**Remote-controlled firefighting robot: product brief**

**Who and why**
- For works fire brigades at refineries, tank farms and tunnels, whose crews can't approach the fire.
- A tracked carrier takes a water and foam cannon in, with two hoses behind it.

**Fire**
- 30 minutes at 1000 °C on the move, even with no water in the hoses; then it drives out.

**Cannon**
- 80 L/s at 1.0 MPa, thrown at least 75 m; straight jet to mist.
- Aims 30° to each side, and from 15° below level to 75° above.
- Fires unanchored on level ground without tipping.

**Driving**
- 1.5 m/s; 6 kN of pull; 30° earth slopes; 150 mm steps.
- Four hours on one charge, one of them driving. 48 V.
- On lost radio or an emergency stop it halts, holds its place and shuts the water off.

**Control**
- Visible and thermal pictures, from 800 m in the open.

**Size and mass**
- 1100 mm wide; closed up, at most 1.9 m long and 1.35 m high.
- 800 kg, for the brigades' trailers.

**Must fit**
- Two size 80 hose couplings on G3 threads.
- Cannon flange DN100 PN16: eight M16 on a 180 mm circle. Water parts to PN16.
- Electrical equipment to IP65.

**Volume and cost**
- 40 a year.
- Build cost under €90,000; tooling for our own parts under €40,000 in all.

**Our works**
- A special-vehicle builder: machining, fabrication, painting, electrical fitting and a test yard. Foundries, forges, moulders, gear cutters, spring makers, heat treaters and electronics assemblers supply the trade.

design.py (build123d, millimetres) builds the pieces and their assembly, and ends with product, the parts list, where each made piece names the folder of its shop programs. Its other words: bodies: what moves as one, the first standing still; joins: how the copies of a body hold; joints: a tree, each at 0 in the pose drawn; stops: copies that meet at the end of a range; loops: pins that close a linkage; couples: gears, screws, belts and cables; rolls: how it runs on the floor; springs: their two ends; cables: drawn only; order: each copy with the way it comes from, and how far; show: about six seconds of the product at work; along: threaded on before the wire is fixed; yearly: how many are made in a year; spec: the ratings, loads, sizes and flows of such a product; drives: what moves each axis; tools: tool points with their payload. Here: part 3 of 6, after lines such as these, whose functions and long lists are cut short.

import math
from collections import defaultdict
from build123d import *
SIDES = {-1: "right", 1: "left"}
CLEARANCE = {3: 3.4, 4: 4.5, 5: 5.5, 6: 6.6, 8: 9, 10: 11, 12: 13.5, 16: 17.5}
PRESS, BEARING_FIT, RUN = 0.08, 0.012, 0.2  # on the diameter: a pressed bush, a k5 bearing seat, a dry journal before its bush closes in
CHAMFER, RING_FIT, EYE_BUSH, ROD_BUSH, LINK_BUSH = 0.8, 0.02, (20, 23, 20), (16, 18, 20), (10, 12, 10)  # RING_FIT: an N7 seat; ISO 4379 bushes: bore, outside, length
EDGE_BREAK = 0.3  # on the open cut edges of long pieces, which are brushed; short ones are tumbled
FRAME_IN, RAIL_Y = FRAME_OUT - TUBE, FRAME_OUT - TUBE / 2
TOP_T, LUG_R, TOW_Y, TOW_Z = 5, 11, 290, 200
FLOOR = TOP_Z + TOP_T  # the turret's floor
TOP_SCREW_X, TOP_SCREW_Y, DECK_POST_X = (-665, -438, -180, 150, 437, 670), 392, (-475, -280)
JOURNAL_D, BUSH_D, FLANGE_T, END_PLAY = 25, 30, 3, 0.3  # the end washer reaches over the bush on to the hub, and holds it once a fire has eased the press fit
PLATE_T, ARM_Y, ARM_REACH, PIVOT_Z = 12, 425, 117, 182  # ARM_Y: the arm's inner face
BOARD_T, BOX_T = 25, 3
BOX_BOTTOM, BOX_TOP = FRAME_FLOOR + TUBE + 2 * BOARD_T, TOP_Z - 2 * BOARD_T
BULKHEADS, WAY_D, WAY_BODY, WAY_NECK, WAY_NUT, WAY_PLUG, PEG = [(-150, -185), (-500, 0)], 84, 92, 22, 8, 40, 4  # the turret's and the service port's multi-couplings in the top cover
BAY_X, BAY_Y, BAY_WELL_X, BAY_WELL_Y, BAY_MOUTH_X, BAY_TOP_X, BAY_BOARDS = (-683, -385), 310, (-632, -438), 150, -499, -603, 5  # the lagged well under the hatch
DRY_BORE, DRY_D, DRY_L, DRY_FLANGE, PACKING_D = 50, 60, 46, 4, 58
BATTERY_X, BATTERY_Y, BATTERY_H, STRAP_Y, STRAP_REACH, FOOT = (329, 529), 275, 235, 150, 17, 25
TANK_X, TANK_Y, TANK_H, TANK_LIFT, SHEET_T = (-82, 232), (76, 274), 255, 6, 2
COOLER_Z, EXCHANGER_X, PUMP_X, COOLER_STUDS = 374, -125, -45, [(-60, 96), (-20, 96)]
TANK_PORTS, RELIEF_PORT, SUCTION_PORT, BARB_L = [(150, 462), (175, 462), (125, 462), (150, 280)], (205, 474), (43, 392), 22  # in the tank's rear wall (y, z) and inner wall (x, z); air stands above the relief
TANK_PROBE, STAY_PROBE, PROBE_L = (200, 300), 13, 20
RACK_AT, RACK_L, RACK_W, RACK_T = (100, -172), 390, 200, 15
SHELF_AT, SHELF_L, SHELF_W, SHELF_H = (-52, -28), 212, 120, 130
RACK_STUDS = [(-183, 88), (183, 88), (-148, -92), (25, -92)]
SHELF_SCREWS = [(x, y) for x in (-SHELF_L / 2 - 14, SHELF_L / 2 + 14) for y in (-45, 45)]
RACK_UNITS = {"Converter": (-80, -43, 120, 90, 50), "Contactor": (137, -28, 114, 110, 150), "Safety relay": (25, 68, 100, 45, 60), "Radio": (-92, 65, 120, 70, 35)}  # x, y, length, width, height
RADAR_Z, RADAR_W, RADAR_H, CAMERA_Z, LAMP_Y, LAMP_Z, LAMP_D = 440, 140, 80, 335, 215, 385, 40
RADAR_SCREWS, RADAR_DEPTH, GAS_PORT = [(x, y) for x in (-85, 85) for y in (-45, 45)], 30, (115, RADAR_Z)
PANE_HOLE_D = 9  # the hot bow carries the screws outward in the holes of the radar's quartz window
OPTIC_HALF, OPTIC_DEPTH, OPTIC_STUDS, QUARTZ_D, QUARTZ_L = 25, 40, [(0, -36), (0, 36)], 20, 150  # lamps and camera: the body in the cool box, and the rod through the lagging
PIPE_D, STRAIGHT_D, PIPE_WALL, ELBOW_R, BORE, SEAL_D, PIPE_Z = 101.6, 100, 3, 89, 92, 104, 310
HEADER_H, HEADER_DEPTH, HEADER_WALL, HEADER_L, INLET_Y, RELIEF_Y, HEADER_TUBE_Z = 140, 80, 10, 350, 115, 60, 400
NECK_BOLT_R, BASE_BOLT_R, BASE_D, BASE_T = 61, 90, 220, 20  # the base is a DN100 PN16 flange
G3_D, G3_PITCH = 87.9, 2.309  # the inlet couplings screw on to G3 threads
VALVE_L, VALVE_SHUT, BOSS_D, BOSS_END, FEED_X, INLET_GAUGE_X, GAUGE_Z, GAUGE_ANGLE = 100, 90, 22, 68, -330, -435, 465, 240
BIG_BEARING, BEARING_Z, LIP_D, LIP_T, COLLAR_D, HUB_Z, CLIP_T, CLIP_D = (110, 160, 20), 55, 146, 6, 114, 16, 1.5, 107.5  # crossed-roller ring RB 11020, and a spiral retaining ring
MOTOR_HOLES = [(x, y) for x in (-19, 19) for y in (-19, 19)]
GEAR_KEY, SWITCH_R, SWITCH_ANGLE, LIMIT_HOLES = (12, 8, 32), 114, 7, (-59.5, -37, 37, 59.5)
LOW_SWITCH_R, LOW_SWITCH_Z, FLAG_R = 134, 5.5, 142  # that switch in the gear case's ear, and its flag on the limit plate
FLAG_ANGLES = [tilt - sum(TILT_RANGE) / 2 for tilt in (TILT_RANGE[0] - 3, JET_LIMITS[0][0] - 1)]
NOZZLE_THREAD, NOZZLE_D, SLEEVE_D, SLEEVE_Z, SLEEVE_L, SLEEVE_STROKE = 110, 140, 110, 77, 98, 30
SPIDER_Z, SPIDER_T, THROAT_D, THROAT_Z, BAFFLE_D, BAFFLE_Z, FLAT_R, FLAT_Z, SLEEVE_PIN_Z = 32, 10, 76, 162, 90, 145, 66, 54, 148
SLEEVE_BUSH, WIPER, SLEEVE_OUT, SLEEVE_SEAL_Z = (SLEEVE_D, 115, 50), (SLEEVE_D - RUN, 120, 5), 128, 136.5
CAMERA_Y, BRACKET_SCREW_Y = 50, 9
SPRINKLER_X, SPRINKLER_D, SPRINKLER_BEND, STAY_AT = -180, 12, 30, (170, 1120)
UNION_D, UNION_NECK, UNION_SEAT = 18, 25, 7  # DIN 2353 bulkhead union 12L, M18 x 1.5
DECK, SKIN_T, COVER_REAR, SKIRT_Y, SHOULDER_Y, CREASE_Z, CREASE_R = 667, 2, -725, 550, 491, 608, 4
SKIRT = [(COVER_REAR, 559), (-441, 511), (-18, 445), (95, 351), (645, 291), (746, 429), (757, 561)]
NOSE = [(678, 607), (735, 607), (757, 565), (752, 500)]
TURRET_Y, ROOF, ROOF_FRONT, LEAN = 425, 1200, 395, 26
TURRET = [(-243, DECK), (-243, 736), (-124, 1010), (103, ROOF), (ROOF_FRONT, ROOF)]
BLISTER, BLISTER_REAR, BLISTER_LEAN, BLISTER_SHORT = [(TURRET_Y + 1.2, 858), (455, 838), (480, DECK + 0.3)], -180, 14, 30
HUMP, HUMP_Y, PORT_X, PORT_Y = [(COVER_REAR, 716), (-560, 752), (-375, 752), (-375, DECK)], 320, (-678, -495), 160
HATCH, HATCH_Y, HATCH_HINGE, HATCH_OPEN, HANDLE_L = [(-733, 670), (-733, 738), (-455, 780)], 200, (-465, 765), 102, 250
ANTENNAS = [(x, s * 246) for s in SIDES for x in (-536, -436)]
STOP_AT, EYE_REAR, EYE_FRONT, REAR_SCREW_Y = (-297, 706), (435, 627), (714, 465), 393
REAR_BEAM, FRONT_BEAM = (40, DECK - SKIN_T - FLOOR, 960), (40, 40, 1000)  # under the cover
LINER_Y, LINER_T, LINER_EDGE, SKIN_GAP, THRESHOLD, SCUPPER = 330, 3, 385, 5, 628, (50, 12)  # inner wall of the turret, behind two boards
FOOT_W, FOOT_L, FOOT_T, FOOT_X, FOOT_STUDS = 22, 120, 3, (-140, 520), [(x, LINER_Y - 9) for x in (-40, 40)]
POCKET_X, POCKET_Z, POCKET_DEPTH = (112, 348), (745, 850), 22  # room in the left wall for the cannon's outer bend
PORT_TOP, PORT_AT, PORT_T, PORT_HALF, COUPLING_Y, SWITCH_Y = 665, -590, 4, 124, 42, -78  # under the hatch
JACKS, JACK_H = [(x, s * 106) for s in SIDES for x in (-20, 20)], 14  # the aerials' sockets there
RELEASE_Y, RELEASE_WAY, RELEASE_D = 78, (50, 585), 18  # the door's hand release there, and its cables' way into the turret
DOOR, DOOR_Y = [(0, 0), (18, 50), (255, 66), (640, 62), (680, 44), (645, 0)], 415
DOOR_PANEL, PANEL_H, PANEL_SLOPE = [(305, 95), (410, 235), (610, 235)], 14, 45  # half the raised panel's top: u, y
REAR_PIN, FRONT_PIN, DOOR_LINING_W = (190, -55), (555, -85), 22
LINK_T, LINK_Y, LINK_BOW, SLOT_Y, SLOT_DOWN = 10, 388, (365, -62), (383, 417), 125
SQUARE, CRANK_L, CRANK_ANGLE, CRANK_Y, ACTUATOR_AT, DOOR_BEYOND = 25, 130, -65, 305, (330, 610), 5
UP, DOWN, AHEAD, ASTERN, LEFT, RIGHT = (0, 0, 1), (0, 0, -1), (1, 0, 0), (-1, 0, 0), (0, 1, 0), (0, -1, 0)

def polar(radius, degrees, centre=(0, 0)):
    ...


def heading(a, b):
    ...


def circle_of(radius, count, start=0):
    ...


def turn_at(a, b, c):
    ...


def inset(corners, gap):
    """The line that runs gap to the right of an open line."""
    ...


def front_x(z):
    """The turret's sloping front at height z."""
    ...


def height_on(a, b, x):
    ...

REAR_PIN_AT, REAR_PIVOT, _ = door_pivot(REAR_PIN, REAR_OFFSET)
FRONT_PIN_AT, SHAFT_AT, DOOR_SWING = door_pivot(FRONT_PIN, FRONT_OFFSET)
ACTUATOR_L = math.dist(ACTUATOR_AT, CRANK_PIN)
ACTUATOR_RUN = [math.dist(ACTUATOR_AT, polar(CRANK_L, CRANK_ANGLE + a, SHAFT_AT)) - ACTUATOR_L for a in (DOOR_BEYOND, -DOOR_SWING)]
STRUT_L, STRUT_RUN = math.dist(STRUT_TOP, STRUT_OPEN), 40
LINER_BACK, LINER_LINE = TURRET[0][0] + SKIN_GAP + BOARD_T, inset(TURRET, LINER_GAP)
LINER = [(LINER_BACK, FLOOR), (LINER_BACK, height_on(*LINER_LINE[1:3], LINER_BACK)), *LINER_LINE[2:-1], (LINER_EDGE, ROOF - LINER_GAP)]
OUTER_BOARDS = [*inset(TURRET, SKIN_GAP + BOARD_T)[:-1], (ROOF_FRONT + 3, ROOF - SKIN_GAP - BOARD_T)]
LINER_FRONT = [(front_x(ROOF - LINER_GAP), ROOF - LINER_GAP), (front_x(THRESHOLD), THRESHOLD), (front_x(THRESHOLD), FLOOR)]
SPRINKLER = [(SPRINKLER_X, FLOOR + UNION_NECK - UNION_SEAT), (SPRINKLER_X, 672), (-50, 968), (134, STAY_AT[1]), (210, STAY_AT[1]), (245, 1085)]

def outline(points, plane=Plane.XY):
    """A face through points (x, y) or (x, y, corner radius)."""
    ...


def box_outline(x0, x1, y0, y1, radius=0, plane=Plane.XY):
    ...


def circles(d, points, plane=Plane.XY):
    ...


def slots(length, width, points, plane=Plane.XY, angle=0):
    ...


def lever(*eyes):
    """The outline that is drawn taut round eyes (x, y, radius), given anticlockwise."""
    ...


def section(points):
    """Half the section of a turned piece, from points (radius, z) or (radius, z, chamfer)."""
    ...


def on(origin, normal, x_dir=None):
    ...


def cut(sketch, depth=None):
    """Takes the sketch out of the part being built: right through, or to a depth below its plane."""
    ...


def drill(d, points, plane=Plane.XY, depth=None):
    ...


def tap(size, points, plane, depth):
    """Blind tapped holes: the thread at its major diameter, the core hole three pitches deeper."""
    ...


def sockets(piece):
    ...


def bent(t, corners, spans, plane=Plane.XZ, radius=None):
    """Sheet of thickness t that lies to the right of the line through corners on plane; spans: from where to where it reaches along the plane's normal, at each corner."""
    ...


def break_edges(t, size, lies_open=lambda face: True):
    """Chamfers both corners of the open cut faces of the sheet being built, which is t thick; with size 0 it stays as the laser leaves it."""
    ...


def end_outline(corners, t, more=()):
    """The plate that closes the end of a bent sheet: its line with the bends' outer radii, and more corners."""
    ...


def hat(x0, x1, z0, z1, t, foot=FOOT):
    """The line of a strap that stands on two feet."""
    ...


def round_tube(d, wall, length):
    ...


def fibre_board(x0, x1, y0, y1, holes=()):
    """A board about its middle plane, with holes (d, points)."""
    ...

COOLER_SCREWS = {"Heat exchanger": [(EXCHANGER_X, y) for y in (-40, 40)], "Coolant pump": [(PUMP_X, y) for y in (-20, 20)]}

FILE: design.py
def make_worm_cap():
    with BuildPart() as cap:
        extrude(box_outline(-24, 24, -24, 24, 4), amount=6)
        revolve(section([(0, -2), (16, -2), (16, -3), (19.97, -3), (19.97, 0), (0, 0)]))
        drill(13, [(0, 0)])
        drill(22, [(0, 0)], Plane.XY.offset(6), 5)  # for a 12 x 22 x 5 lip seal
        drill(CLEARANCE[4], MOTOR_HOLES)
    return cap.part


def make_limit_plate():
    """Limit bolts go into the inner pair of holes for pan and the outer pair for tilt. The flag on its rim faces the low-tilt switch while the cannon points below level."""
    with BuildPart() as plate:
        with BuildSketch() as sketch:
            Circle(FLAG_R)
            add(outline([(0, 0), *(polar(250, a) for a in FLAG_ANGLES)]), mode=Mode.INTERSECT)
            fillet(sketch.vertices().sort_by(Axis.X)[1:], 2)
            Circle(SWITCH_R + 10)
            add(outline([(0, 0), *(polar(250, a) for a in (-64, 0, 64))]), mode=Mode.INTERSECT)
            add(circles(124, [(130, 0)]), mode=Mode.SUBTRACT)  # passes the other swivel on its way in
            Circle(64)
        extrude(amount=3)
        drill(PIPE_D + 0.3, [(0, 0)])
        drill(CLEARANCE[6], [polar(SWITCH_R, a) for a in LIMIT_HOLES])
        drill(36, circle_of(BASE_BOLT_R, 8, 22.5))  # a socket reaches the base's bolts
    return plate.part


def make_nozzle_nipple():
    r = NOZZLE_THREAD / 2
    with BuildPart() as nipple:
        revolve(section([(BORE / 2, 0), (PIPE_D / 2, 0), (PIPE_D / 2, 4), (56.9, 4), (56.9, 7), (54, 7), (54, 12), (56.9, 12), (56.9, 14.5, 0.5), (r - 1.6, 14.5), (r - 1.6, 18.5), (r, 18.5), (r, SPIDER_Z, 1.5), (BORE / 2, SPIDER_Z)]))
    return nipple.part


def make_spider():
    """Three arms carry the 4.3 kN that the water puts on the baffle."""
    with BuildPart() as spider:
        with BuildSketch() as sketch:
            Circle(BORE / 2)
            Circle(16, mode=Mode.SUBTRACT)
            with PolarLocations(30, 3):
                Rectangle(50, 14, mode=Mode.SUBTRACT)
            fillet(sketch.vertices(), 3)
        extrude(circles(106.8, [(0, 0)]) - sketch.sketch, amount=SPIDER_T)
        drill(12.2, [(0, 0)])
    return spider.part


def nozzle_flat(normal, z, length):
    """A milled flat on the nozzle at FLAT_R; gives its plane, with y along the jet."""
    plane = Plane((FLAT_R * normal[0], FLAT_R * normal[1], z), (-normal[1], normal[0], 0), normal)
    cut(box_outline(-40, 40, -length / 2, length / 2, plane=plane.offset(10)), 10)
    return plane

def make_nozzle_body():
    """It is screwed home on its nipple before that is welded, which sets its flats upright."""
    r, thread, seat = NOZZLE_D / 2, NOZZLE_THREAD / 2, SPIDER_Z + SPIDER_T
    with BuildPart() as body:
        revolve(section([(57, 4, 1), (r, 4, CHAMFER), (r, SLEEVE_Z, CHAMFER), ((SLEEVE_D - 0.2) / 2, SLEEVE_Z), ((SLEEVE_D - 0.2) / 2, THROAT_Z + 8, 1), (THROAT_D / 2 + 8, THROAT_Z + 8), (THROAT_D / 2, THROAT_Z), (THROAT_D / 2, 95), (BORE / 2, 50),
                         (BORE / 2, seat), (53.5, seat), (53.5, SPIDER_Z + 2), (thread + 0.3, SPIDER_Z + 2), (thread + 0.3, SPIDER_Z - 2), (thread, SPIDER_Z - 2), (thread, 16), (57, 16)]))
        tap(6, [(s * BRACKET_SCREW_Y, 0) for s in SIDES], nozzle_flat((1, 0, 0), FLAT_Z, 22), 9)
        for s in SIDES:
            tap(6, [(0, 0)], nozzle_flat((0, s, 0), FLAT_Z, 22), 13)
    return body.part


def make_baffle():
    """With the throat it leaves a ring of the area of a 48 bore: 80 L/s at 1.0 MPa."""
    r = BAFFLE_D / 2
    with BuildPart() as baffle:
        revolve(section([(0, BAFFLE_Z), (9, BAFFLE_Z), (r, BAFFLE_Z + r - 9), (r, BAFFLE_Z + r - 2, CHAMFER), (0, BAFFLE_Z + r - 2)]))
        tap(12, [(0, 0)], on((0, 0, BAFFLE_Z), DOWN), 23)
    return baffle.part


def make_baffle_stem():
    """Drawn bar, M12 at both ends."""
    seat = SPIDER_Z + SPIDER_T
    with BuildPart() as stem:
        revolve(section([(0, 16), (6, 16, 1.2), (6, seat - 9), (4.7, seat - 9), (4.7, seat - 5), (6, seat - 5), (6, seat), (9, seat),
                         (9, BAFFLE_Z), (4.7, BAFFLE_Z), (4.7, BAFFLE_Z + 4), (6, BAFFLE_Z + 4), (6, BAFFLE_Z + 20, 1.2), (0, BAFFLE_Z + 20)]))
    return stem.part


def make_nozzle_sleeve():
    """Drawn back, it lets the cone of mist pass; pushed out, its straight bore turns the cone into a jet. It rides on a PTFE-lined bush between a wiper and an O-ring."""
    r, out, end, mouth = SLEEVE_D / 2 + 0.3, SLEEVE_OUT / 2, SLEEVE_Z + SLEEVE_L, SLEEVE_Z + WIPER[2]
    seat, floor, root = SLEEVE_BUSH[1] / 2, mouth + SLEEVE_BUSH[2], SLEEVE_D / 2 + 3
    with BuildPart() as sleeve:
        revolve(section([(WIPER[1] / 2, SLEEVE_Z, 0.5), (out, SLEEVE_Z, CHAMFER), (out, SLEEVE_PIN_Z - 15), (NOZZLE_D / 2, SLEEVE_PIN_Z - 9), (NOZZLE_D / 2, SLEEVE_PIN_Z + 9), (out, SLEEVE_PIN_Z + 15), (out, end, 1.5), (r, end, CHAMFER),
                         (r, SLEEVE_SEAL_Z + 2.5), (root, SLEEVE_SEAL_Z + 2.5), (root, SLEEVE_SEAL_Z - 2.5), (r, SLEEVE_SEAL_Z - 2.5), (r, floor), (seat, floor), (seat, mouth, CHAMFER), (WIPER[1] / 2, mouth)]))
        for s in SIDES:
            drill(6, [(0, 0)], nozzle_flat((0, s, 0), SLEEVE_PIN_Z, 28), 14)
    return sleeve.part


def make_camera_bracket():
    with BuildPart() as bracket:
        extrude(box_outline(-CAMERA_Y - 22, CAMERA_Y + 22, -10.5, 10.5, 4), amount=4)
        drill(CLEARANCE[6], [(s * BRACKET_SCREW_Y, 0) for s in SIDES])
        drill(CLEARANCE[5], [(s * CAMERA_Y + d, 0) for s in SIDES for d in (-10, 10)])
    return bracket.part


def make_sprinkler_pipe():
    with BuildPart() as pipe:
        with BuildLine(Plane.XZ) as path:
            FilletPolyline(*SPRINKLER, radius=SPRINKLER_BEND)
        with BuildSketch(Plane(path.line @ 0, z_dir=path.line % 0)):
            Circle(SPRINKLER_D / 2)
            Circle(SPRINKLER_D / 2 - 1.5, mode=Mode.SUBTRACT)
        sweep(path=path.line)
    return pipe.part


# ---------------------------------------------------------------- turret liner and door gear

STOP_ALONG = (STOP_AT[1] - LINER[1][1]) / math.sin(math.radians(heading(*LINER[1:3])))  # where the stop button passes the liner's back


def face_of(line, k):
    """Face k of a line in the side view: x runs along it, and z outward."""
    return Plane((line[k][0], 0, line[k][1]), *((x, 0, z) for x, z in (polar(1, heading(*line[k:k + 2]) + turn) for turn in (0, 90))))


def make_liner_roof(edge_break=EDGE_BREAK):
    with BuildPart() as roof:
        add(bent(SHEET_T, LINER, (-LINER_Y, LINER_Y)))
        drill(38, [(STOP_ALONG, STOP_AT[0])], face_of(LINER, 1), SHEET_T)
        drill(RELEASE_D, [RELEASE_WAY], Plane.YZ)
        break_edges(SHEET_T, edge_break, lambda face: face.center().X > LINER_EDGE - SHEET_T)
    return roof.part


STAY_HALF = 16


def make_sprinkler_stay():
    """A fork that drops over the pipe, with a screw through one leg; it carries the turret's temperature probe."""
    top, r = LINER[-1][1] - SHEET_T - STAY_AT[1], SPRINKLER_D / 2 + 0.2
    with BuildPart() as stay:
        extrude(outline([(-STAY_HALF, -12, 4), (STAY_HALF, -12, 4), (STAY_HALF, top), (-STAY_HALF, top)]), amount=PLATE_T / 2, both=True)
        cut(slots(40, 2 * r, [(0, r - 20)], angle=90))
        drill(6, [(0, 0)], on((-STAY_HALF, 0, 0), ASTERN), STAY_HALF)
        tap(6, [(0, 0)], on((STAY_HALF, STAY_PROBE, 0), AHEAD), 12)
    return stay.part


def make_right_liner_side(edge_break=EDGE_BREAK):
    with BuildPart() as side:
        extrude(end_outline(LINER, SHEET_T, LINER_FRONT), amount=LINER_T / 2, both=True)
        drill(70.2, [SHAFT_AT])
        break_edges(LINER_T, edge_break)
    return side.part


def pocket_outline(grow):
    return box_outline(POCKET_X[0] - grow, POCKET_X[1] + grow, POCKET_Z[0] - grow, POCKET_Z[1] + grow, 3)


def make_left_liner_side(edge_break=EDGE_BREAK):
    with BuildPart() as side:
        add(make_right_liner_side(edge_break))
        cut(pocket_outline(-SHEET_T))
    return side.part


def make_liner_pocket():
    """A pan whose corners are welded shut."""
    rim, floor = LINER_Y + LINER_T, LINER_Y + LINER_T + POCKET_DEPTH
    spans = lambda a, b: [(a + gap, b - gap) for gap in (SHEET_T + 0.2, 2 * SHEET_T + 0.5, 2 * SHEET_T + 0.5, SHEET_T + 0.2)]
    (x0, x1), (z0, z1) = POCKET_X, POCKET_Z
    with BuildPart() as pocket:
        add(bent(SHEET_T, [(x0, rim), (x0, floor), (x1, floor), (x1, rim)], spans(z0, z1), Plane.XY))
        add(bent(SHEET_T, [(rim, z1), (floor, z1), (floor, z0), (rim, z0)], spans(x0, x1), Plane.YZ))
    return pocket.part


SILL_BACK = LINER_FRONT[1][0] - 2 * BOARD_T


def scuppers(plane):
    """They let the sprinkler's water out."""
    for s in SIDES:
        cut(box_outline(s * (LINER_Y - SCUPPER[0]), s * LINER_Y, FLOOR, FLOOR + SCUPPER[1], plane=plane))


def make_liner_sill(edge_break=EDGE_BREAK):
    """Its flange covers the sill's boards against the spray."""
    with BuildPart() as sill:
        add(bent(SHEET_T, [(SILL_BACK - SHEET_T, FLOOR), (SILL_BACK - SHEET_T, THRESHOLD), LINER_FRONT[1]], (-LINER_Y, LINER_Y)))
        scuppers(Plane.YZ)
        break_edges(SHEET_T, edge_break, lambda face: face.center().X > SILL_BACK + BOARD_T)
    return sill.part


def make_sill_insulation():
    with BuildPart() as board:
        add(fibre_board(-LINER_Y + 0.5, LINER_Y - 0.5, FLOOR, THRESHOLD - 2 * SHEET_T))
        scuppers(Plane.XY)
    return board.part


def make_liner_foot():
    with BuildPart() as foot:
        extrude(box_outline(-FOOT_L / 2, FOOT_L / 2, LINER_Y - FOOT_W, LINER_Y), amount=FOOT_T / 2, both=True)
        drill(CLEARANCE[6], FOOT_STUDS)
    return foot.part


UNDER_DECK, LINK_BOSS_D, LINK_BOSS_FOOT = DECK - 2 * SKIN_T, 24, 60


def side_board(boss):
    rim, back, top = inset(TURRET, SKIN_GAP), LINER_BACK - 2 * BOARD_T, ROOF - SKIN_GAP
    with BuildPart() as board:
        extrude(outline([(back, FLOOR), (back, UNDER_DECK), (rim[0][0], UNDER_DECK), *rim[1:-1], (front_x(top), top), *LINER_FRONT[1:]]), amount=BOARD_T / 2, both=True)
        drill(82, [SHAFT_AT])
        drill(boss + 4, [REAR_PIVOT])
    return board.part


def make_turret_side_insulation():
    return side_board(LINK_BOSS_D)


def make_right_liner_insulation():
    return side_board(LINK_BOSS_FOOT)


def make_left_liner_insulation():
    with BuildPart() as board:
        add(side_board(LINK_BOSS_FOOT))
        cut(pocket_outline(2))
    return board.part


def liner_board(line, k, holes=()):
    """The board on face k of the liner, or of the boards on it, from that face's first corner along x. The wedges at the corners are stuffed with loose fibre."""
    return fibre_board(0, math.dist(*line[k:k + 2]), -LINER_Y - LINER_T, LINER_Y + LINER_T, holes)


def make_turret_foot_insulation():
    return fibre_board(0, UNDER_DECK - FLOOR, -LINER_Y - LINER_T, LINER_Y + LINER_T, [(RELEASE_D, [(RELEASE_WAY[1] - FLOOR, RELEASE_WAY[0])])])


def make_turret_back_insulation():
    return liner_board(LINER, 1, [(48, [(STOP_ALONG - 5, STOP_AT[0])])])


def make_turret_slope_insulation():
    return liner_board(LINER, 2)


def make_turret_roof_insulation():
    return liner_board(LINER, 3)


def make_outer_back_insulation():
    return liner_board(OUTER_BOARDS, 1)


def make_outer_slope_insulation():
    return liner_board(OUTER_BOARDS, 2)


def make_outer_roof_insulation():
    return liner_board(OUTER_BOARDS, 3)


SHAFT_BOSS_END = LINER_Y - 4 + DRY_L  # the bush's flange lies inside, its end within the lagging


def make_shaft_boss():
    with BuildPart() as boss:
        revolve(section([(DRY_D / 2, 0, CHAMFER), (35, 0, CHAMFER), (35, LINER_Y + LINER_T - SHAFT_BOSS_END + DRY_L), (40, LINER_Y + LINER_T - SHAFT_BOSS_END + DRY_L), (40, DRY_L - 4, CHAMFER), (DRY_D / 2, DRY_L - 4)]))
    return boss.part


def make_link_boss():
    """The foot spreads the link's moment over the liner, and the slim stem lets little heat through the boards."""
    foot = LINER_Y + LINER_T - LINK_Y
    with BuildPart() as boss:
        revolve(section([(0, foot), (LINK_BOSS_FOOT / 2, foot, CHAMFER), (LINK_BOSS_FOOT / 2, foot + 8, CHAMFER), (LINK_BOSS_D / 2, foot + 8), (LINK_BOSS_D / 2, 0, CHAMFER), (0, 0)]))
        tap(8, [(0, 0)], Plane.XY, 16)
    return boss.part


def make_shaft_journal():
    shoulder, end, r = SHAFT_BOSS_END - DRY_L - DRY_FLANGE - END_PLAY - CRANK_Y - LINK_T, LINK_Y - CRANK_Y - LINK_T, (DRY_BORE - RUN) / 2
    with BuildPart() as journal:
        revolve(section([(0, 0), (30, 0, CHAMFER), (30, shoulder), (r, shoulder), (r, end, CHAMFER), (0, end)]))
        cut(box_outline(*[s * (SQUARE + 0.2) / 2 for s in (-1, 1, -1, 1)]))
    return journal.part


def make_cross_shaft():
    half = LINK_Y + LINK_T - 0.5
    with BuildPart() as shaft:
        Box(SQUARE, SQUARE, 2 * half)
        for s in SIDES:
            tap(10, [(0, 0)], on((0, 0, s * half), (0, 0, s)), 21)
    return shaft.part


def square_hole(angle=0):
    cut(Rot(0, 0, angle) * box_outline(*[s * (SQUARE + 0.2) / 2 for s in (-1, 1, -1, 1)]))


LINK_ANGLE = heading(SHAFT_AT, FRONT_PIN_AT)


def make_door_crank():
    with BuildPart() as crank:
        extrude(lever((0, 0, 32), (CRANK_L, 0, 14)), amount=LINK_T / 2, both=True)
        square_hole(LINK_ANGLE - CRANK_ANGLE)
        drill(8, [(CRANK_L, 0)])
    return crank.part


def make_front_link(edge_break=EDGE_BREAK):
    """Bowed to pass the rear link's pivot."""
    length = math.dist(SHAFT_AT, FRONT_PIN_AT)
    with BuildPart() as link:
        extrude(lever((0, 0, 30), (*LINK_BOW, 19)) + lever((*LINK_BOW, 19), (length, 0, 13)), amount=LINK_T / 2, both=True)
        square_hole()
        drill(8, [(length, 0)])
        break_edges(LINK_T, edge_break)
    return link.part


def make_rear_link():
    length = math.dist(REAR_PIVOT, REAR_PIN_AT)
    with BuildPart() as link:
        extrude(lever((0, 0, 15), (length, 0, 13)), amount=LINK_T / 2, both=True)
        drill(LINK_BUSH[1], [(0, 0)])
        drill(8, [(length, 0)])
    return link.part


# ---------------------------------------------------------------- door

BRACKET_Y = LINK_Y + LINK_T + 0.1
LINING_U, LINING_SCREW_U, LINING_SCREW_W = (30, 640), (60, 330, 590), 10
FACING_U, FACING_T, FACING_SCREWS = (50, 625), 1, [(u, s * 240) for s in SIDES for u in (130, 545)]


def make_door_skin(edge_break=EDGE_BREAK):
    with BuildPart() as skin:
        add(bent(SKIN_T, DOOR, (-DOOR_Y + SKIN_T, DOOR_Y - SKIN_T)))
        cut(slots(110, 22, [(20, s * 200) for s in SIDES], face_of(DOOR, 3), 90), SKIN_T)  # hand holds, for when the actuators are released
        break_edges(SKIN_T, edge_break, lambda face: abs(face.center().Y) < BRACKET_Y)
    return skin.part


def make_door_panel():
    """A shallow pan, upside down on the door's lower face, its top at z = 0."""
    corners, relief, run = [(u, -y) for u, y in DOOR_PANEL] + DOOR_PANEL[::-1], 1.5, PANEL_H / math.tan(math.radians(PANEL_SLOPE))
    ring, drop = corners[-1:] + corners + corners[:2], PANEL_H - SKIN_T * math.cos(math.radians(PANEL_SLOPE))
    with BuildPart() as panel:
        extrude(outline(inset(ring[:-1], -2 * relief)[1:-1]), amount=-SKIN_T)
        for before, a, b, after in zip(ring, ring[1:], ring[2:], ring[3:]):
            mitres = [math.tan(math.radians(turn / 2)) for turn in (turn_at(before, a, b), turn_at(a, b, after))]
            top, foot = ((relief - reach * mitres[0], math.dist(a, b) - relief + reach * mitres[1]) for reach in (-2 * relief, run - 2 * relief))
            side = Plane((*a, 0), (*polar(1, heading(a, b) - 90), 0), (*polar(-1, heading(a, b)), 0))
            add(bent(SKIN_T, [(-3 * relief, 0), (0, 0), (drop / math.tan(math.radians(PANEL_SLOPE)), -drop)], [(-v1, -v0) for v0, v1 in (top, top, foot)], side))
    return panel.part


def make_door_side(edge_break=EDGE_BREAK):
    with BuildPart() as side:
        extrude(end_outline(DOOR, SKIN_T), amount=SKIN_T / 2, both=True)
        break_edges(SKIN_T, edge_break)
    return side.part


def make_door_bracket(edge_break=EDGE_BREAK):
    """A rail inside the door, with an ear for the rear link and an open vee for the front link."""
    inner, (ru, rw), (fu, fw) = inset(DOOR, SKIN_T), REAR_PIN, FRONT_PIN
    top = [(LINING_U[1], height_on(*inner[2:4], LINING_U[1])), (*inner[2], SKIN_T), (LINING_U[0], height_on(*inner[1:3], LINING_U[0]))]
    with BuildPart() as bracket:
        with BuildSketch():
            add(outline([*top, (LINING_U[0], 0), (ru - 13, 0, 6), (ru - 13, rw), (ru + 13, rw), (ru + 13, 0, 6), (fu - 92, 0, 6), (fu - 10, fw - 8), (fu + 12, fw + 4), (fu - 3, -12, 6), (fu + 28, -12, 3), (fu + 28, 0, 3), (LINING_U[1], 0)]))
            add(circles(26, [REAR_PIN, FRONT_PIN]))
            add(outline([(fu - 70, -2, 3), (fu - 11, fw + 15, 3), (fu - 22, -2, 3)]), mode=Mode.SUBTRACT)
        extrude(amount=LINK_T / 2, both=True)
        drill(LINK_BUSH[1], [REAR_PIN, FRONT_PIN])
        drill(6, [(u, LINING_SCREW_W) for u in LINING_SCREW_U])
        cut(slots(170, 24, [(195, 34), (440, 34)]))
        break_edges(LINK_T, edge_break)
    return bracket.part


def make_door_lining(edge_break=EDGE_BREAK):
    with BuildPart() as lining:
        add(bent(1.5, [(-BRACKET_Y, 2), (-BRACKET_Y, DOOR_LINING_W), (BRACKET_Y, DOOR_LINING_W), (BRACKET_Y, 2)], LINING_U, Plane.YZ))
        drill(CLEARANCE[6], [(u, LINING_SCREW_W) for u in LINING_SCREW_U], Plane.XZ)
        drill(CLEARANCE[5], FACING_SCREWS)
        break_edges(1.5, edge_break)
    return lining.part


def make_door_insulation():
    return fibre_board(*LINING_U, -BRACKET_Y + 4, BRACKET_Y - 4, [(18, FACING_SCREWS)])


def make_door_seal():
    """The door's second board, on the lining's face. The shut door presses its rim 1.5 on to the liner's sides, the roof's board and the sill."""
    return fibre_board(10, LINING_U[1], -SLOT_Y[0], SLOT_Y[0], [(18, FACING_SCREWS)])


def make_door_facing(edge_break=EDGE_BREAK):
    """It covers that board against the spray"""
    with BuildPart() as facing:
        extrude(box_outline(*FACING_U, -LINER_Y + 5, LINER_Y - 5, 10), amount=FACING_T)
        drill(7, FACING_SCREWS)
        break_edges(FACING_T, edge_break)
    return facing.part


# ---------------------------------------------------------------- red cover

def skirt(s, edge_break):
    line, end = [(TURRET_Y, DECK), (SHOULDER_Y, DECK), (SKIRT_Y, CREASE_Z), (SKIRT_Y, CREASE_Z - 6)], front_x(CREASE_Z)
    with BuildPart() as cover:
        add(bent(SKIN_T, line, [(COVER_REAR, front_x(max(z, CREASE_Z + 1))) for y, z in line], Plane.YZ, CREASE_R))
        extrude(outline([*SKIRT, (NOSE[1][0], NOSE[1][1]), (end + 4, NOSE[1][1]), (end + 4, CREASE_Z - 6), (COVER_REAR, CREASE_Z - 6)], Plane.XZ.offset(-SKIRT_Y)), amount=SKIN_T)
        break_edges(SKIN_T, edge_break, lambda face: face.center().Z < SKIRT[0][1])
        if s < 0:
            mirror(about=Plane.XZ, mode=Mode.REPLACE)
    return cover.part


def make_right_skirt(edge_break=EDGE_BREAK):
    return skirt(-1, edge_break)


def make_left_skirt(edge_break=EDGE_BREAK):
    return skirt(1, edge_break)


DECK_POSTS = [(x, s * RAIL_Y) for s in SIDES for x in DECK_POST_X]
DECK_SCREWS = DECK_POSTS + [(COVER_REAR + REAR_BEAM[0] / 2, s * REAR_SCREW_Y) for s in SIDES]


def make_rear_deck():
    with BuildPart() as deck:
        extrude(box_outline(COVER_REAR, TURRET[0][0] + SKIN_T, -TURRET_Y, TURRET_Y), amount=-SKIN_T)
        cut(box_outline(BAY_X[0] - 2, BAY_X[1] + 2, -BAY_Y - 2, BAY_Y + 2, 3))
        drill(CLEARANCE[6], DECK_SCREWS)
    return deck.part


def make_rear_panel(edge_break=EDGE_BREAK):
    half = [(SKIRT_Y, SKIRT[0][1]), (SKIRT_Y, CREASE_Z, CREASE_R + SKIN_T), (SHOULDER_Y, DECK, CREASE_R + SKIN_T), (HUMP_Y, DECK), (HUMP_Y, HUMP[0][1])]
    with BuildPart() as panel:
        extrude(outline(half + [(-p[0], *p[1:]) for p in reversed(half)]), amount=SKIN_T / 2, both=True)
        drill(CLEARANCE[16], [(s * EYE_REAR[0], EYE_REAR[1]) for s in SIDES])
        break_edges(SKIN_T, edge_break)
    return panel.part


def make_nose(edge_break=EDGE_BREAK):
    with BuildPart() as nose:
        add(bent(SKIN_T, NOSE, (-SKIRT_Y + SKIN_T + 0.3, SKIRT_Y - SKIN_T - 0.3)))
        drill(CLEARANCE[16], [(EYE_FRONT[0], s * EYE_FRONT[1]) for s in SIDES])
        break_edges(SKIN_T, edge_break, lambda face: abs(face.center().Y) < TURRET_Y)
    return nose.part


def make_turret_roof(edge_break=EDGE_BREAK):
    """The door's links pass through its two slots."""
    slope = heading(*TURRET[2:4])
    with BuildPart() as roof:
        add(bent(SKIN_T, TURRET, (-TURRET_Y + SKIN_T, TURRET_Y - SKIN_T)))
        end = polar(-SLOT_DOWN, slope, TURRET[3])
        for s in SIDES:
            extrude(outline([polar(5, slope + 90, end), (end[0], ROOF + 5), (ROOF_FRONT + 5, ROOF + 5), (ROOF_FRONT + 5, ROOF - 20), polar(-5, slope + 90, end)], Plane.XZ.offset(s * SLOT_Y[0])), amount=s * (SLOT_Y[1] - SLOT_Y[0]), mode=Mode.SUBTRACT)
        drill(22.3, [STOP_AT], Plane.YZ)
        break_edges(SKIN_T, edge_break, lambda face: abs(face.center().Y) < TURRET_Y - 2 * SKIN_T)
    return roof.part


def make_turret_side(edge_break=EDGE_BREAK):
    foot = NOSE[0][1]
    with BuildPart() as side:
        extrude(end_outline(TURRET, SKIN_T, [(front_x(foot), foot), (NOSE[0][0] - 80, foot), (NOSE[0][0] - 130, DECK - 10), (TURRET[0][0] + SKIN_T, DECK - 10), (TURRET[0][0] + SKIN_T, DECK)]), amount=SKIN_T / 2, both=True)
        break_edges(SKIN_T, edge_break)
    return side.part


def blister(s):
    rear = lambda z: BLISTER_REAR + (z - DECK) * math.tan(math.radians(BLISTER_LEAN))
    with BuildPart() as panel:
        add(bent(SKIN_T, BLISTER, [(rear(z), front_x(z) - BLISTER_SHORT) for y, z in BLISTER], Plane.YZ))
        if s < 0:
            mirror(about=Plane.XZ, mode=Mode.REPLACE)
    return panel.part


def make_right_blister():
    return blister(-1)


def make_left_blister():
    return blister(1)


def leaning_plate(points, lean):
    """A plate whose outline, seen from the front, has these points (y, z); it leans about the deck's height."""
    with BuildPart() as plate:
        extrude(outline([(y, (z - DECK) / math.cos(math.radians(lean))) for y, z in points]), amount=SKIN_T / 2, both=True)
    return plate.part


BLISTER_END = [(TURRET_Y, DECK + 0.5), (TURRET_Y, BLISTER[0][1]), BLISTER[1], (BLISTER[2][0], DECK + 0.5)]


def make_blister_rear():
    return leaning_plate(BLISTER_END, BLISTER_LEAN)


def make_blister_front():
    return leaning_plate(BLISTER_END, LEAN)


def make_cheek():
    return leaning_plate([(TURRET_Y - SKIN_T, CREASE_Z), (TURRET_Y - SKIN_T, DECK), (SHOULDER_Y, DECK), (SKIRT_Y, CREASE_Z)], LEAN)


def make_hump_top():
    slope = heading(*HUMP[:2])
    end = polar((PORT_X[0] - HUMP[0][0]) / math.cos(math.radians(slope)), slope, HUMP[0])
    with BuildPart() as top:
        add(bent(SKIN_T, HUMP, (-HUMP_Y + SKIN_T, HUMP_Y - SKIN_T)))
        extrude(outline([polar(5, slope + 90, end), (end[0], 760), (PORT_X[1], 760), (PORT_X[1], end[1] - 10), polar(-5, slope + 90, end)], Plane.XZ), amount=PORT_Y, both=True, mode=Mode.SUBTRACT)
        drill(12.3, ANTENNAS)
    return top.part


def make_hump_side():
    with BuildPart() as side:
        extrude(end_outline(HUMP, SKIN_T, [(COVER_REAR, DECK)]), amount=SKIN_T / 2, both=True)
    return side.part


HATCH_SLOPE = heading(*HATCH[1:])
HANDLE_Z = HATCH[1][1] - 16


def make_hatch(edge_break=EDGE_BREAK):
    with BuildPart() as hatch:
        add(bent(SKIN_T, HATCH, (-HATCH_Y + LINK_T, HATCH_Y - LINK_T)))
        drill(CLEARANCE[5], [(s * (HANDLE_L / 2 - 10), HANDLE_Z) for s in SIDES], on((HATCH[0][0], 0, 0), (1, 0, 0)).offset(SKIN_T), SKIN_T)
        break_edges(SKIN_T, edge_break)
    return hatch.part


def make_hatch_side():
    hx, hz = HATCH_HINGE
    lower = [(hx + 11.5, hz - 11.5, 11), (HUMP[1][0], HUMP[1][1] + 3), (HUMP[0][0] + 15, height_on(*HUMP[:2], HUMP[0][0] + 15) + 3), (HUMP[0][0] + 15, height_on(*HUMP[:2], HUMP[0][0] + 15)),
             HUMP[0], (COVER_REAR - SKIN_T - 1, HUMP[0][1]), (COVER_REAR - SKIN_T - 1, HATCH[0][1])]
    with BuildPart() as side:
        extrude(end_outline(HATCH, SKIN_T, lower), amount=LINK_T / 2, both=True)
        drill(LINK_BUSH[1], [HATCH_HINGE])
    return side.part


def make_hatch_insulation():
    return fibre_board(75, 225, -PORT_Y + 5, PORT_Y - 5)


def make_hatch_plug_insulation():
    return fibre_board(107, 216, -BAY_WELL_Y + 3, BAY_WELL_Y - 3)


PORT_SCREWS = [(x, y) for x in (-17, 17) for y in (-17, 17)]


def make_port_bracket():
    """Under the hatch"""
    with BuildPart() as bracket:
        add(bent(PORT_T, hat(-PORT_HALF, PORT_HALF, FLOOR, PORT_TOP, PORT_T), (PORT_AT - 35, PORT_AT + 35), Plane.YZ))
        drill(32, [(PORT_AT, 0)])
        drill(22.3, [(PORT_AT, SWITCH_Y), (PORT_AT, RELEASE_Y)])
        drill(8, [(PORT_AT + x, y) for x, y in JACKS])
        drill(4, [(PORT_AT + x, y) for x, y in PORT_SCREWS])
        drill(20.2, [(PORT_AT, s * COUPLING_Y) for s in SIDES])
    return bracket.part


# ---------------------------------------------------------------- bought parts

HEADS = {"Cap screw": {3: (5.5, 3), 4: (7, 4), 5: (8.5, 5), 6: (10, 6), 8: (13, 8), 10: (16, 10)},
         "Button screw": {5: (9.5, 2.75), 6: (10.5, 3.3), 8: (14, 4.4)},
         "Hex screw": {6: (10, 4), 8: (13, 5.3), 10: (16, 6.4), 12: (18, 7.5), 16: (24, 10)}}
SHOULDER_SCREWS = {10: (8, 13, 16, 7), 20: (16, 22, 30, 14)}  # ISO 7379: thread, its length, head, its height


def hexagon(across_flats, plane=Plane.XY):
    return outline(circle_of(across_flats / math.sqrt(3), 6), plane)


def make_screw(kind, d, length):
    head, high = HEADS[kind][d]
    with BuildPart() as screw:
        revolve(section([(0, -length), (d / 2, -length, min(0.12 * d, 0.6)), (d / 2, 0), (0, 0)]))
        if kind == "Hex screw":
            extrude(hexagon(head), amount=high)
        else:
            revolve(section([(0, 0), (head / 2, 0), *([(head / 2, high, d / 10)] if kind == "Cap screw" else [(head / 2, 0.15 * high), (0.42 * head, 0.6 * high), (0.25 * head, high)]), (0, high)]))
            cut(hexagon(0.78 * d if kind == "Cap screw" else 0.62 * d, Plane.XY.offset(high)), 0.55 * high)
    return screw.part


def make_shoulder_screw(d, length):
    thread, run, head, high = SHOULDER_SCREWS[d]
    r, end = (d - 0.05) / 2, -length - 0.25
    with BuildPart() as screw:
        revolve(section([(0, end - run), (thread / 2, end - run, 0.6), (thread / 2, end), (r, end), (r, 0), (head / 2, 0), (head / 2, high, 0.8), (0, high)]))
        cut(hexagon(d / 2, Plane.XY.offset(high)), high / 2)
    return screw.part


def make_nut(d, across_flats, high):
    with BuildPart() as nut:
        extrude(hexagon(across_flats), amount=high)
        drill(d, [(0, 0)])
    return nut.part


def make_lock_nut():
    with BuildPart() as nut:
        extrude(hexagon(18), amount=10.8)
        extrude(circles(16, [(0, 0)]), amount=14.4)
        drill(12, [(0, 0)])
    return nut.part


def make_ring(bore, d, width):
    """A washer, spacer, seal, packing or bearing ring that stands on z = 0."""
    return round_tube(d, (d - bore) / 2, width)


def make_rod(d, length):
    with BuildPart() as rod:
        revolve(section([(0, 0), (d / 2, 0), (d / 2, length, d / 10), (0, length)]))
    return rod.part


def make_o_ring(bore, cord):
    with BuildPart() as ring:
        Torus((bore + cord) / 2, cord / 2)
    return ring.part


def make_plain_bush(bore, d, length):
    with BuildPart() as bush:
        revolve(section([(bore / 2, -length / 2), (d / 2 + RING_FIT, -length / 2, 0.3), (d / 2 + RING_FIT, length / 2, 0.3), (bore / 2, length / 2)]))
    return bush.part


def make_key(width, height, length):
    with BuildPart() as key:
        extrude(slots(length, width, [(0, 0)], angle=90), amount=height)
    return key.part


def make_circlip():
    with BuildPart() as clip:
        revolve(section([(CLIP_D / 2, 0), (59, 0), (59, CLIP_T), (CLIP_D / 2, CLIP_T)]), revolution_arc=350)
    return clip.part


def make_shaft_nut():
    with BuildPart() as nut:
        revolve(section([(15, 0), (22.5, 0), (22.5, 7, 1.5), (15, 7)]))
        with PolarLocations(22.5, 4):
            Box(4, 5, 20, mode=Mode.SUBTRACT)
    return nut.part


def make_deck_post():
    height = DECK - SKIN_T - FLOOR
    with BuildPart() as post:
        extrude(hexagon(13), amount=height)
        drill(6, [(0, 0)], on((0, 0, 0), DOWN), 15)
        drill(6, [(0, 0)], Plane.XY.offset(height), 15)
    return post.part


def make_lifting_eye():
    with BuildPart() as eye:
        revolve(section([(0, -27), (8, -27, 0.8), (8, 0), (17.5, 0), (17.5, 6), (9, 12), (0, 12)]))
        with Locations((0, 0, 30.5)):
            Torus(24.5, 7, rotation=(90, 0, 0))
    return eye.part


def turned_part(points):
    with BuildPart() as part:
        revolve(section(points))
    return part.part


def make_antenna():
    return turned_part([(0, -14), (6, -14), (6, 0), (11, 0), (11, 16, 3), (5, 16), (5, 28, 2), (2.5, 28), (2.5, 100, 1), (0, 100)])


def make_stop_button():
    return turned_part([(0, -60), (11, -60), (11, 0), (15, 0), (15, 5), (18, 7), (18, 13), (10, 18), (0, 18)])


def make_main_switch():
    with BuildPart() as switch:
        revolve(section([(0, -42), (11, -42), (11, 0), (15, 0), (15, 8, 2), (0, 8)]))
        extrude(box_outline(-13, 13, -3, 3, 2), amount=24)
    return switch.part


def make_door_release():
    with BuildPart() as handle:
        revolve(section([(0, -30), (11, -30), (11, 0), (15, 0), (15, 5, 2), (4, 5), (4, 26), (0, 26)]))
        extrude(circles(11, [(0, 28)], Plane.YZ), amount=25, both=True)
    return handle.part


def make_aerial_socket():
    with BuildPart() as socket:
        revolve(section([(0, -20), (4, -20, 0.5), (4, JACK_H, 0.5), (0, JACK_H)]))
        extrude(hexagon(11), amount=3)
    return socket.part


def make_aerial_plug():
    return turned_part([(4, -8, 0.5), (7, -8, 0.5), (7, 2), (5, 2), (5, 12, 1), (0, 12), (0, 0), (4, 0)])


def make_temperature_probe():
    with BuildPart() as probe:
        revolve(section([(0, -10), (3, -10, 0.5), (3, PROBE_L), (0, PROBE_L)]))
        extrude(hexagon(10), amount=8)
    return probe.part

def make_optic(name):
    """A lamp or camera: its water-jacketed body stands on the cool box's front wall, and only a quartz rod reaches out toward the bow's window."""
    with BuildPart() as optic:
        extrude(box_outline(-OPTIC_HALF, OPTIC_HALF, -OPTIC_HALF, OPTIC_HALF, 4), amount=-OPTIC_DEPTH)
        extrude(box_outline(-OPTIC_HALF, OPTIC_HALF, -45, 45, 6), amount=-3)
        extrude(circles(QUARTZ_D, [(0, 0)]), amount=QUARTZ_L)
        drill(CLEARANCE[6], OPTIC_STUDS)
        sockets(name)
    return optic.part


def make_radar():
    """It stands inside the cool box, on the front wall."""
    with BuildPart() as radar:
        extrude(box_outline(-RADAR_W / 2, RADAR_W / 2, -RADAR_H / 2, RADAR_H / 2, 4), amount=-RADAR_DEPTH)
        extrude(box_outline(-96, 96, -56, 56, 8), amount=-3)
        drill(CLEARANCE[6], RADAR_SCREWS)
        sockets("Radar")
    return radar.part


def make_radar_window():
    with BuildPart() as window:
        extrude(box_outline(-96, 96, -56, 56, 8), amount=3)
        drill(PANE_HOLE_D, RADAR_SCREWS)
    return window.part


def make_battery():
    with BuildPart() as battery:
        extrude(box_outline(*BATTERY_X, 0, BATTERY_H, 6, Plane.XZ), amount=BATTERY_Y, both=True)
        sockets("Battery")
    return battery.part


def unit_screws(name):
    x, y, length = RACK_UNITS[name][:3]
    return [(x + s * (length / 2 - 6), y) for s in SIDES]


def make_rack_unit(name):
    x, y, length, width, height = RACK_UNITS[name]
    with BuildPart() as unit:
        extrude(box_outline(x - length / 2, x + length / 2, y - width / 2, y + width / 2, 3), amount=3)
        extrude(box_outline(x - length / 2 + 13, x + length / 2 - 13, y - width / 2, y + width / 2, 4), amount=height)
        drill(CLEARANCE[5], unit_screws(name))
        sockets(name)
    return unit.part


RACK_SCREWS = [(SHELF_AT[0] + x, SHELF_AT[1] + y) for x, y in SHELF_SCREWS] + [p for name in RACK_UNITS for p in unit_screws(name)]


def make_cold_plate():
    with BuildPart() as plate:
        extrude(box_outline(-RACK_L / 2, RACK_L / 2, -RACK_W / 2, RACK_W / 2, 4), amount=-RACK_T)
        sockets("Cold plate")
        drill(CLEARANCE[6], RACK_STUDS)
        drill(5, RACK_SCREWS, depth=12)
    return plate.part


def make_heat_exchanger():
    with BuildPart() as exchanger:
        extrude(box_outline(EXCHANGER_X - 27, EXCHANGER_X + 27, -59, 59, 4), amount=120)
        face = on((EXCHANGER_X - 27, 0, 60), (-1, 0, 0))
        cut(circles(108, [(0, 0)], face) - circles(40, [(0, 0)], face), 12)
        drill(5, COOLER_SCREWS["Heat exchanger"], on((0, 0, 0), (0, 0, -1)), 10)
        sockets("Heat exchanger")
    return exchanger.part


def make_coolant_pump():
    with BuildPart() as pump:
        extrude(box_outline(PUMP_X - 31, PUMP_X + 31, -31, 31, 8), amount=35)
        extrude(circles(56, [(PUMP_X, 0)]), amount=85)
        drill(5, COOLER_SCREWS["Coolant pump"], on((0, 0, 0), (0, 0, -1)), 10)
        drill(12, [(0, 0)], on((PUMP_X, -31, 18), RIGHT), 13)
        sockets("Coolant pump")
    return pump.part


def make_branch_valve():
    """It screws into the pump's outlet. The way to the box is always open; the solenoid opens the turret's."""
    with BuildPart() as valve:
        extrude(box_outline(PUMP_X - 14, PUMP_X + 14, -61, -31, 2, Plane.XY.offset(4)), amount=28)
        extrude(circles(26, [(PUMP_X, -46)], Plane.XY.offset(32)), amount=38)
        extrude(circles(12, [(0, 0)], on((PUMP_X, -31, 18), LEFT)), amount=10)
        sockets("Branch valve")
    return valve.part


def make_relief_valve():
    return turned_part([(0, -SHEET_T), (7, -SHEET_T), (7, 0), (11, 0), (11, 13, 2), (3, 13), (3, BARB_L, 0.5), (0, BARB_L)])


def make_drain_valve():
    with BuildPart() as valve:
        extrude(hexagon(24), amount=26)
        extrude(circles(16, [(0, 0)]), amount=-HEADER_WALL)
        drill(8, [(0, 0)], Plane.XY.offset(26), 12)
    return valve.part


def make_header_relief_valve():
    with BuildPart() as valve:
        revolve(section([(0, -HEADER_WALL), (8, -HEADER_WALL, 0.8), (8, 0), (11.5, 0), (11.5, 52, 1), (0, 52)]))
        extrude(hexagon(24, Plane.XY.offset(34)), amount=14)
        drill(10, [(0, 0)], on((0, 0, -HEADER_WALL), DOWN), 14)
        drill(15, [(0, 0)], Plane.XY.offset(52), 20)
    return valve.part


def make_main_valve():
    """The water runs along x; the stem rises to the actuator."""
    with BuildPart() as valve:
        extrude(circles(PIPE_D, [(0, 0)], Plane.YZ), amount=VALVE_L / 2, both=True)
        extrude(circles(138, [(0, 0)], Plane.YZ), amount=15, both=True)
        extrude(circles(30, [(0, 0)]), amount=95)
        extrude(box_outline(-35, 45, -40, 40, 10, Plane.XY.offset(95)), amount=95)
        drill(BORE, [(0, 0)], Plane.YZ)
        drill(14.1, [(0, 0)], Plane.XY.offset(110), 170)
        sockets("Main valve")
    return valve.part


def make_main_valve_disc():
    with BuildPart() as disc:
        Sphere((BORE - 0.1) / 2)
        Box(BORE, 10, BORE, mode=Mode.INTERSECT)
        extrude(circles(14, [(0, 0)], Plane.XY.offset(-59.9)), amount=169.8)
    return disc.part


def make_pressure_sensor():
    with BuildPart() as sensor:
        revolve(section([(0, -11), (6, -11, 0.6), (6, 0), (10, 0), (10, 40, 1), (0, 40)]))
        extrude(hexagon(22), amount=10)
        sockets("Pressure sensor")
    return sensor.part


def peg(d):
    """On a bulkhead fitting's shoulder: it enters a notch of the top cover, so the nut is tightened from above alone."""
    extrude(slots(2 * PEG, PEG, [(d / 2, 0)], Plane.XY.offset(-TOP_T)), amount=TOP_T - 1)


def make_sprinkler_union():
    """The turret's floor is z = 0. The lower hexagon is the feed hose's swivel nut."""
    foot = BOX_TOP - FLOOR
    with BuildPart() as union:
        revolve(section([(0, foot), (UNION_D / 2, foot), (UNION_D / 2, UNION_NECK, CHAMFER), (0, UNION_NECK)]))
        extrude(hexagon(22, Plane.XY.offset(foot)), amount=16)
        extrude(hexagon(24, Plane.XY.offset(-TOP_T)), amount=-8)
        peg(UNION_D)
        drill(9, [(0, 0)])
        drill(SPRINKLER_D, [(0, 0)], Plane.XY.offset(UNION_NECK), UNION_SEAT)
    return union.part


def make_compression_nut():
    with BuildPart() as nut:
        extrude(hexagon(22, Plane.XY.offset(5)), amount=-15)
        drill(SPRINKLER_D + 0.2, [(0, 0)])
        drill(UNION_D, [(0, 0)], depth=10)
    return nut.part


def make_grease_nipple():
    with BuildPart() as nipple:
        revolve(section([(0, -5), (3, -5, 0.5), (3, 0), (3, 3), (2, 6), (3.2, 8), (2.2, 11), (0, 11)]))
        extrude(hexagon(7), amount=3)
    return nipple.part


def make_hose_barb():
    return turned_part([(2.3, -SHEET_T), (7, -SHEET_T), (7, 0), (10, 0), (10, 4), (3.3, 4), (3.3, BARB_L, 0.5), (2.3, BARB_L)])


def make_chiller_coupling():
    return turned_part([(0, -25), (10, -25), (10, 0), (15, 0), (15, 10), (11, 10), (11, 30, 1.5), (0, 30)])


def make_charging_socket():
    with BuildPart() as socket:
        revolve(section([(0, -22), (15.5, -22), (15.5, 0), (17, 0), (17, 24, 1), (14, 24), (14, 10), (0, 10)]))
        extrude(box_outline(-22, 22, -22, 22, 4), amount=3)
        drill(CLEARANCE[4], PORT_SCREWS)
    return socket.part


def make_bulkhead_socket():
    """The turret's floor is z = 0."""
    with BuildPart() as socket:
        revolve(section([(0, BOX_TOP - FLOOR), (WAY_BODY / 2, BOX_TOP - FLOOR, 1), (WAY_BODY / 2, -TOP_T), (WAY_D / 2, -TOP_T), (WAY_D / 2, WAY_NECK, 2), (0, WAY_NECK)]))
        peg(WAY_D - 1)
    return socket.part


def make_bulkhead_nut():
    with BuildPart() as nut:
        add(make_ring(WAY_D, WAY_D + 16, WAY_NUT))
        with PolarLocations(WAY_D / 2 + 8, 6):
            Box(6, 8, 3 * WAY_NUT, mode=Mode.SUBTRACT)
    return nut.part


def make_bulkhead_plug():
    r, mouth = WAY_D / 2, WAY_NUT + 2
    return turned_part([(r, mouth, 1), (r + 5, mouth, 1), (r + 5, WAY_PLUG - 8, 1), (r, WAY_PLUG - 8), (r, WAY_PLUG, 2), (0, WAY_PLUG), (0, WAY_NECK), (r, WAY_NECK)])


def make_hatch_handle():
    with BuildPart() as handle:
        extrude(box_outline(-HANDLE_L / 2, HANDLE_L / 2, -9, 9, 5), amount=12)
        extrude(circles(24, [(6, 16)], Plane.YZ), amount=HANDLE_L / 2, both=True)
        drill(5, [(s * (HANDLE_L / 2 - 10), 0) for s in SIDES], on((0, 0, 0), (0, 0, -1)), 10)
    return handle.part


def make_inlet_coupling():
    """Size 80 quick coupling with a non-return flap, on a G3 thread; two claws stand on its rim. It is all steel: the hose's half brings the seal."""
    with BuildPart() as coupling:
        revolve(section([(G3_D / 2, 0), (52, 0), (52, 10), (62, 14), (62, 38, 3), (47, 38), (47, 26), (36, 26), (36, 22), (G3_D / 2, 22)]))
        for angle in (45, 225):
            extrude(Rot(0, 0, angle) * box_outline(56, 74, -14, 14, 4, Plane.XY.offset(16)), amount=22)
    return coupling.part


def make_hose_end():
    rings = [p for z in (32, 56, 80) for p in ((44, z), (49, z), (49, z + 10), (44, z + 10))]
    return turned_part([(36, 0), (46.8, 0, 1), (46.8, 12), (57, 12), (57, 24, 3), (44, 24), *rings, (44, 100), (36, 100)])


def ram_eye(z, pin, width):
    extrude(circles(1.8 * pin, [(0, z)], Plane.XZ), amount=width / 2, both=True)
    drill(pin, [(0, z)], Plane.XZ)


RAMS = {  # eye to eye as drawn, its run each way, case, rod, pin, eye width, neck, motor housing
    "Gas spring": (STRUT_L, (0, STRUT_RUN), 22, 8, 10, 10, 16, None),
    "Door actuator": (ACTUATOR_L, ACTUATOR_RUN, 40, 16, 10, 20, 22, (50, 110)),
    "Sleeve actuator": (SLEEVE_PIN_Z - FLAT_Z, (0, SLEEVE_STROKE), 21, 9, 6.5, 30, 14, (18, 50))}


def make_ram_case(name):
    length, (back, out), d, rod, pin, width, neck, motor = RAMS[name]
    nose = length + back - neck - 6
    with BuildPart() as case:
        revolve(section([(0, pin / 2 + 1), (min(pin * 0.7, width / 2 - 0.5), pin / 2 + 1), (min(pin * 0.7, width / 2 - 0.5), neck), (d / 2, neck, 2), (d / 2, nose, 2), (0, nose)]))
        if motor:
            extrude(box_outline(0, d / 2 + motor[0], -d / 2 + 1, d / 2 - 1, d / 4, Plane.XY.offset(neck + 3)), amount=motor[1])
        drill(rod + 4, [(0, 0)], Plane.XY.offset(nose - 10), out - back + 8)
        drill(rod + 0.1, [(0, 0)], Plane.XY.offset(nose), 11)
        ram_eye(0, pin, width)
        sockets(name + " case")
    return case.part


def make_ram_rod(name):
    length, (back, out), d, rod, pin, width, neck, motor = RAMS[name]
    piston = length + back - neck - 24 - out
    with BuildPart() as ram:
        revolve(section([(0, piston), (rod / 2 + 1.95, piston), (rod / 2 + 1.95, piston + 8), (rod / 2, piston + 8), (rod / 2, length - pin / 2 - 0.2), (0, length - pin / 2 - 0.2)]))
        ram_eye(length, pin, width)
    return ram.part


def make_swivel_motor():
    """Its spigot holds the worm's bearing."""
    with BuildPart() as motor:
        revolve(section([(5.1, -2), (16, -2), (16, -3), (19.96, -3), (19.96, 0), (22, 0), (22, 55), (22.5, 55), (22.5, 135, 2), (0, 135), (0, 12), (5.1, 12)]))
        extrude(box_outline(-24, 24, -24, 24, 4) - circles(20, [(0, 0)]), amount=6)
        drill(CLEARANCE[4], MOTOR_HOLES)
        sockets("Swivel motor")
    return motor.part


def make_swivel_motor_shaft():
    with BuildPart() as shaft:
        extrude(circles(10, [(0, 0)], Plane.XY.offset(-2.8)), amount=14.7)
        extrude(box_outline(-4.3, 4.3, -2.48, 2.48), amount=-10.5)
    return shaft.part
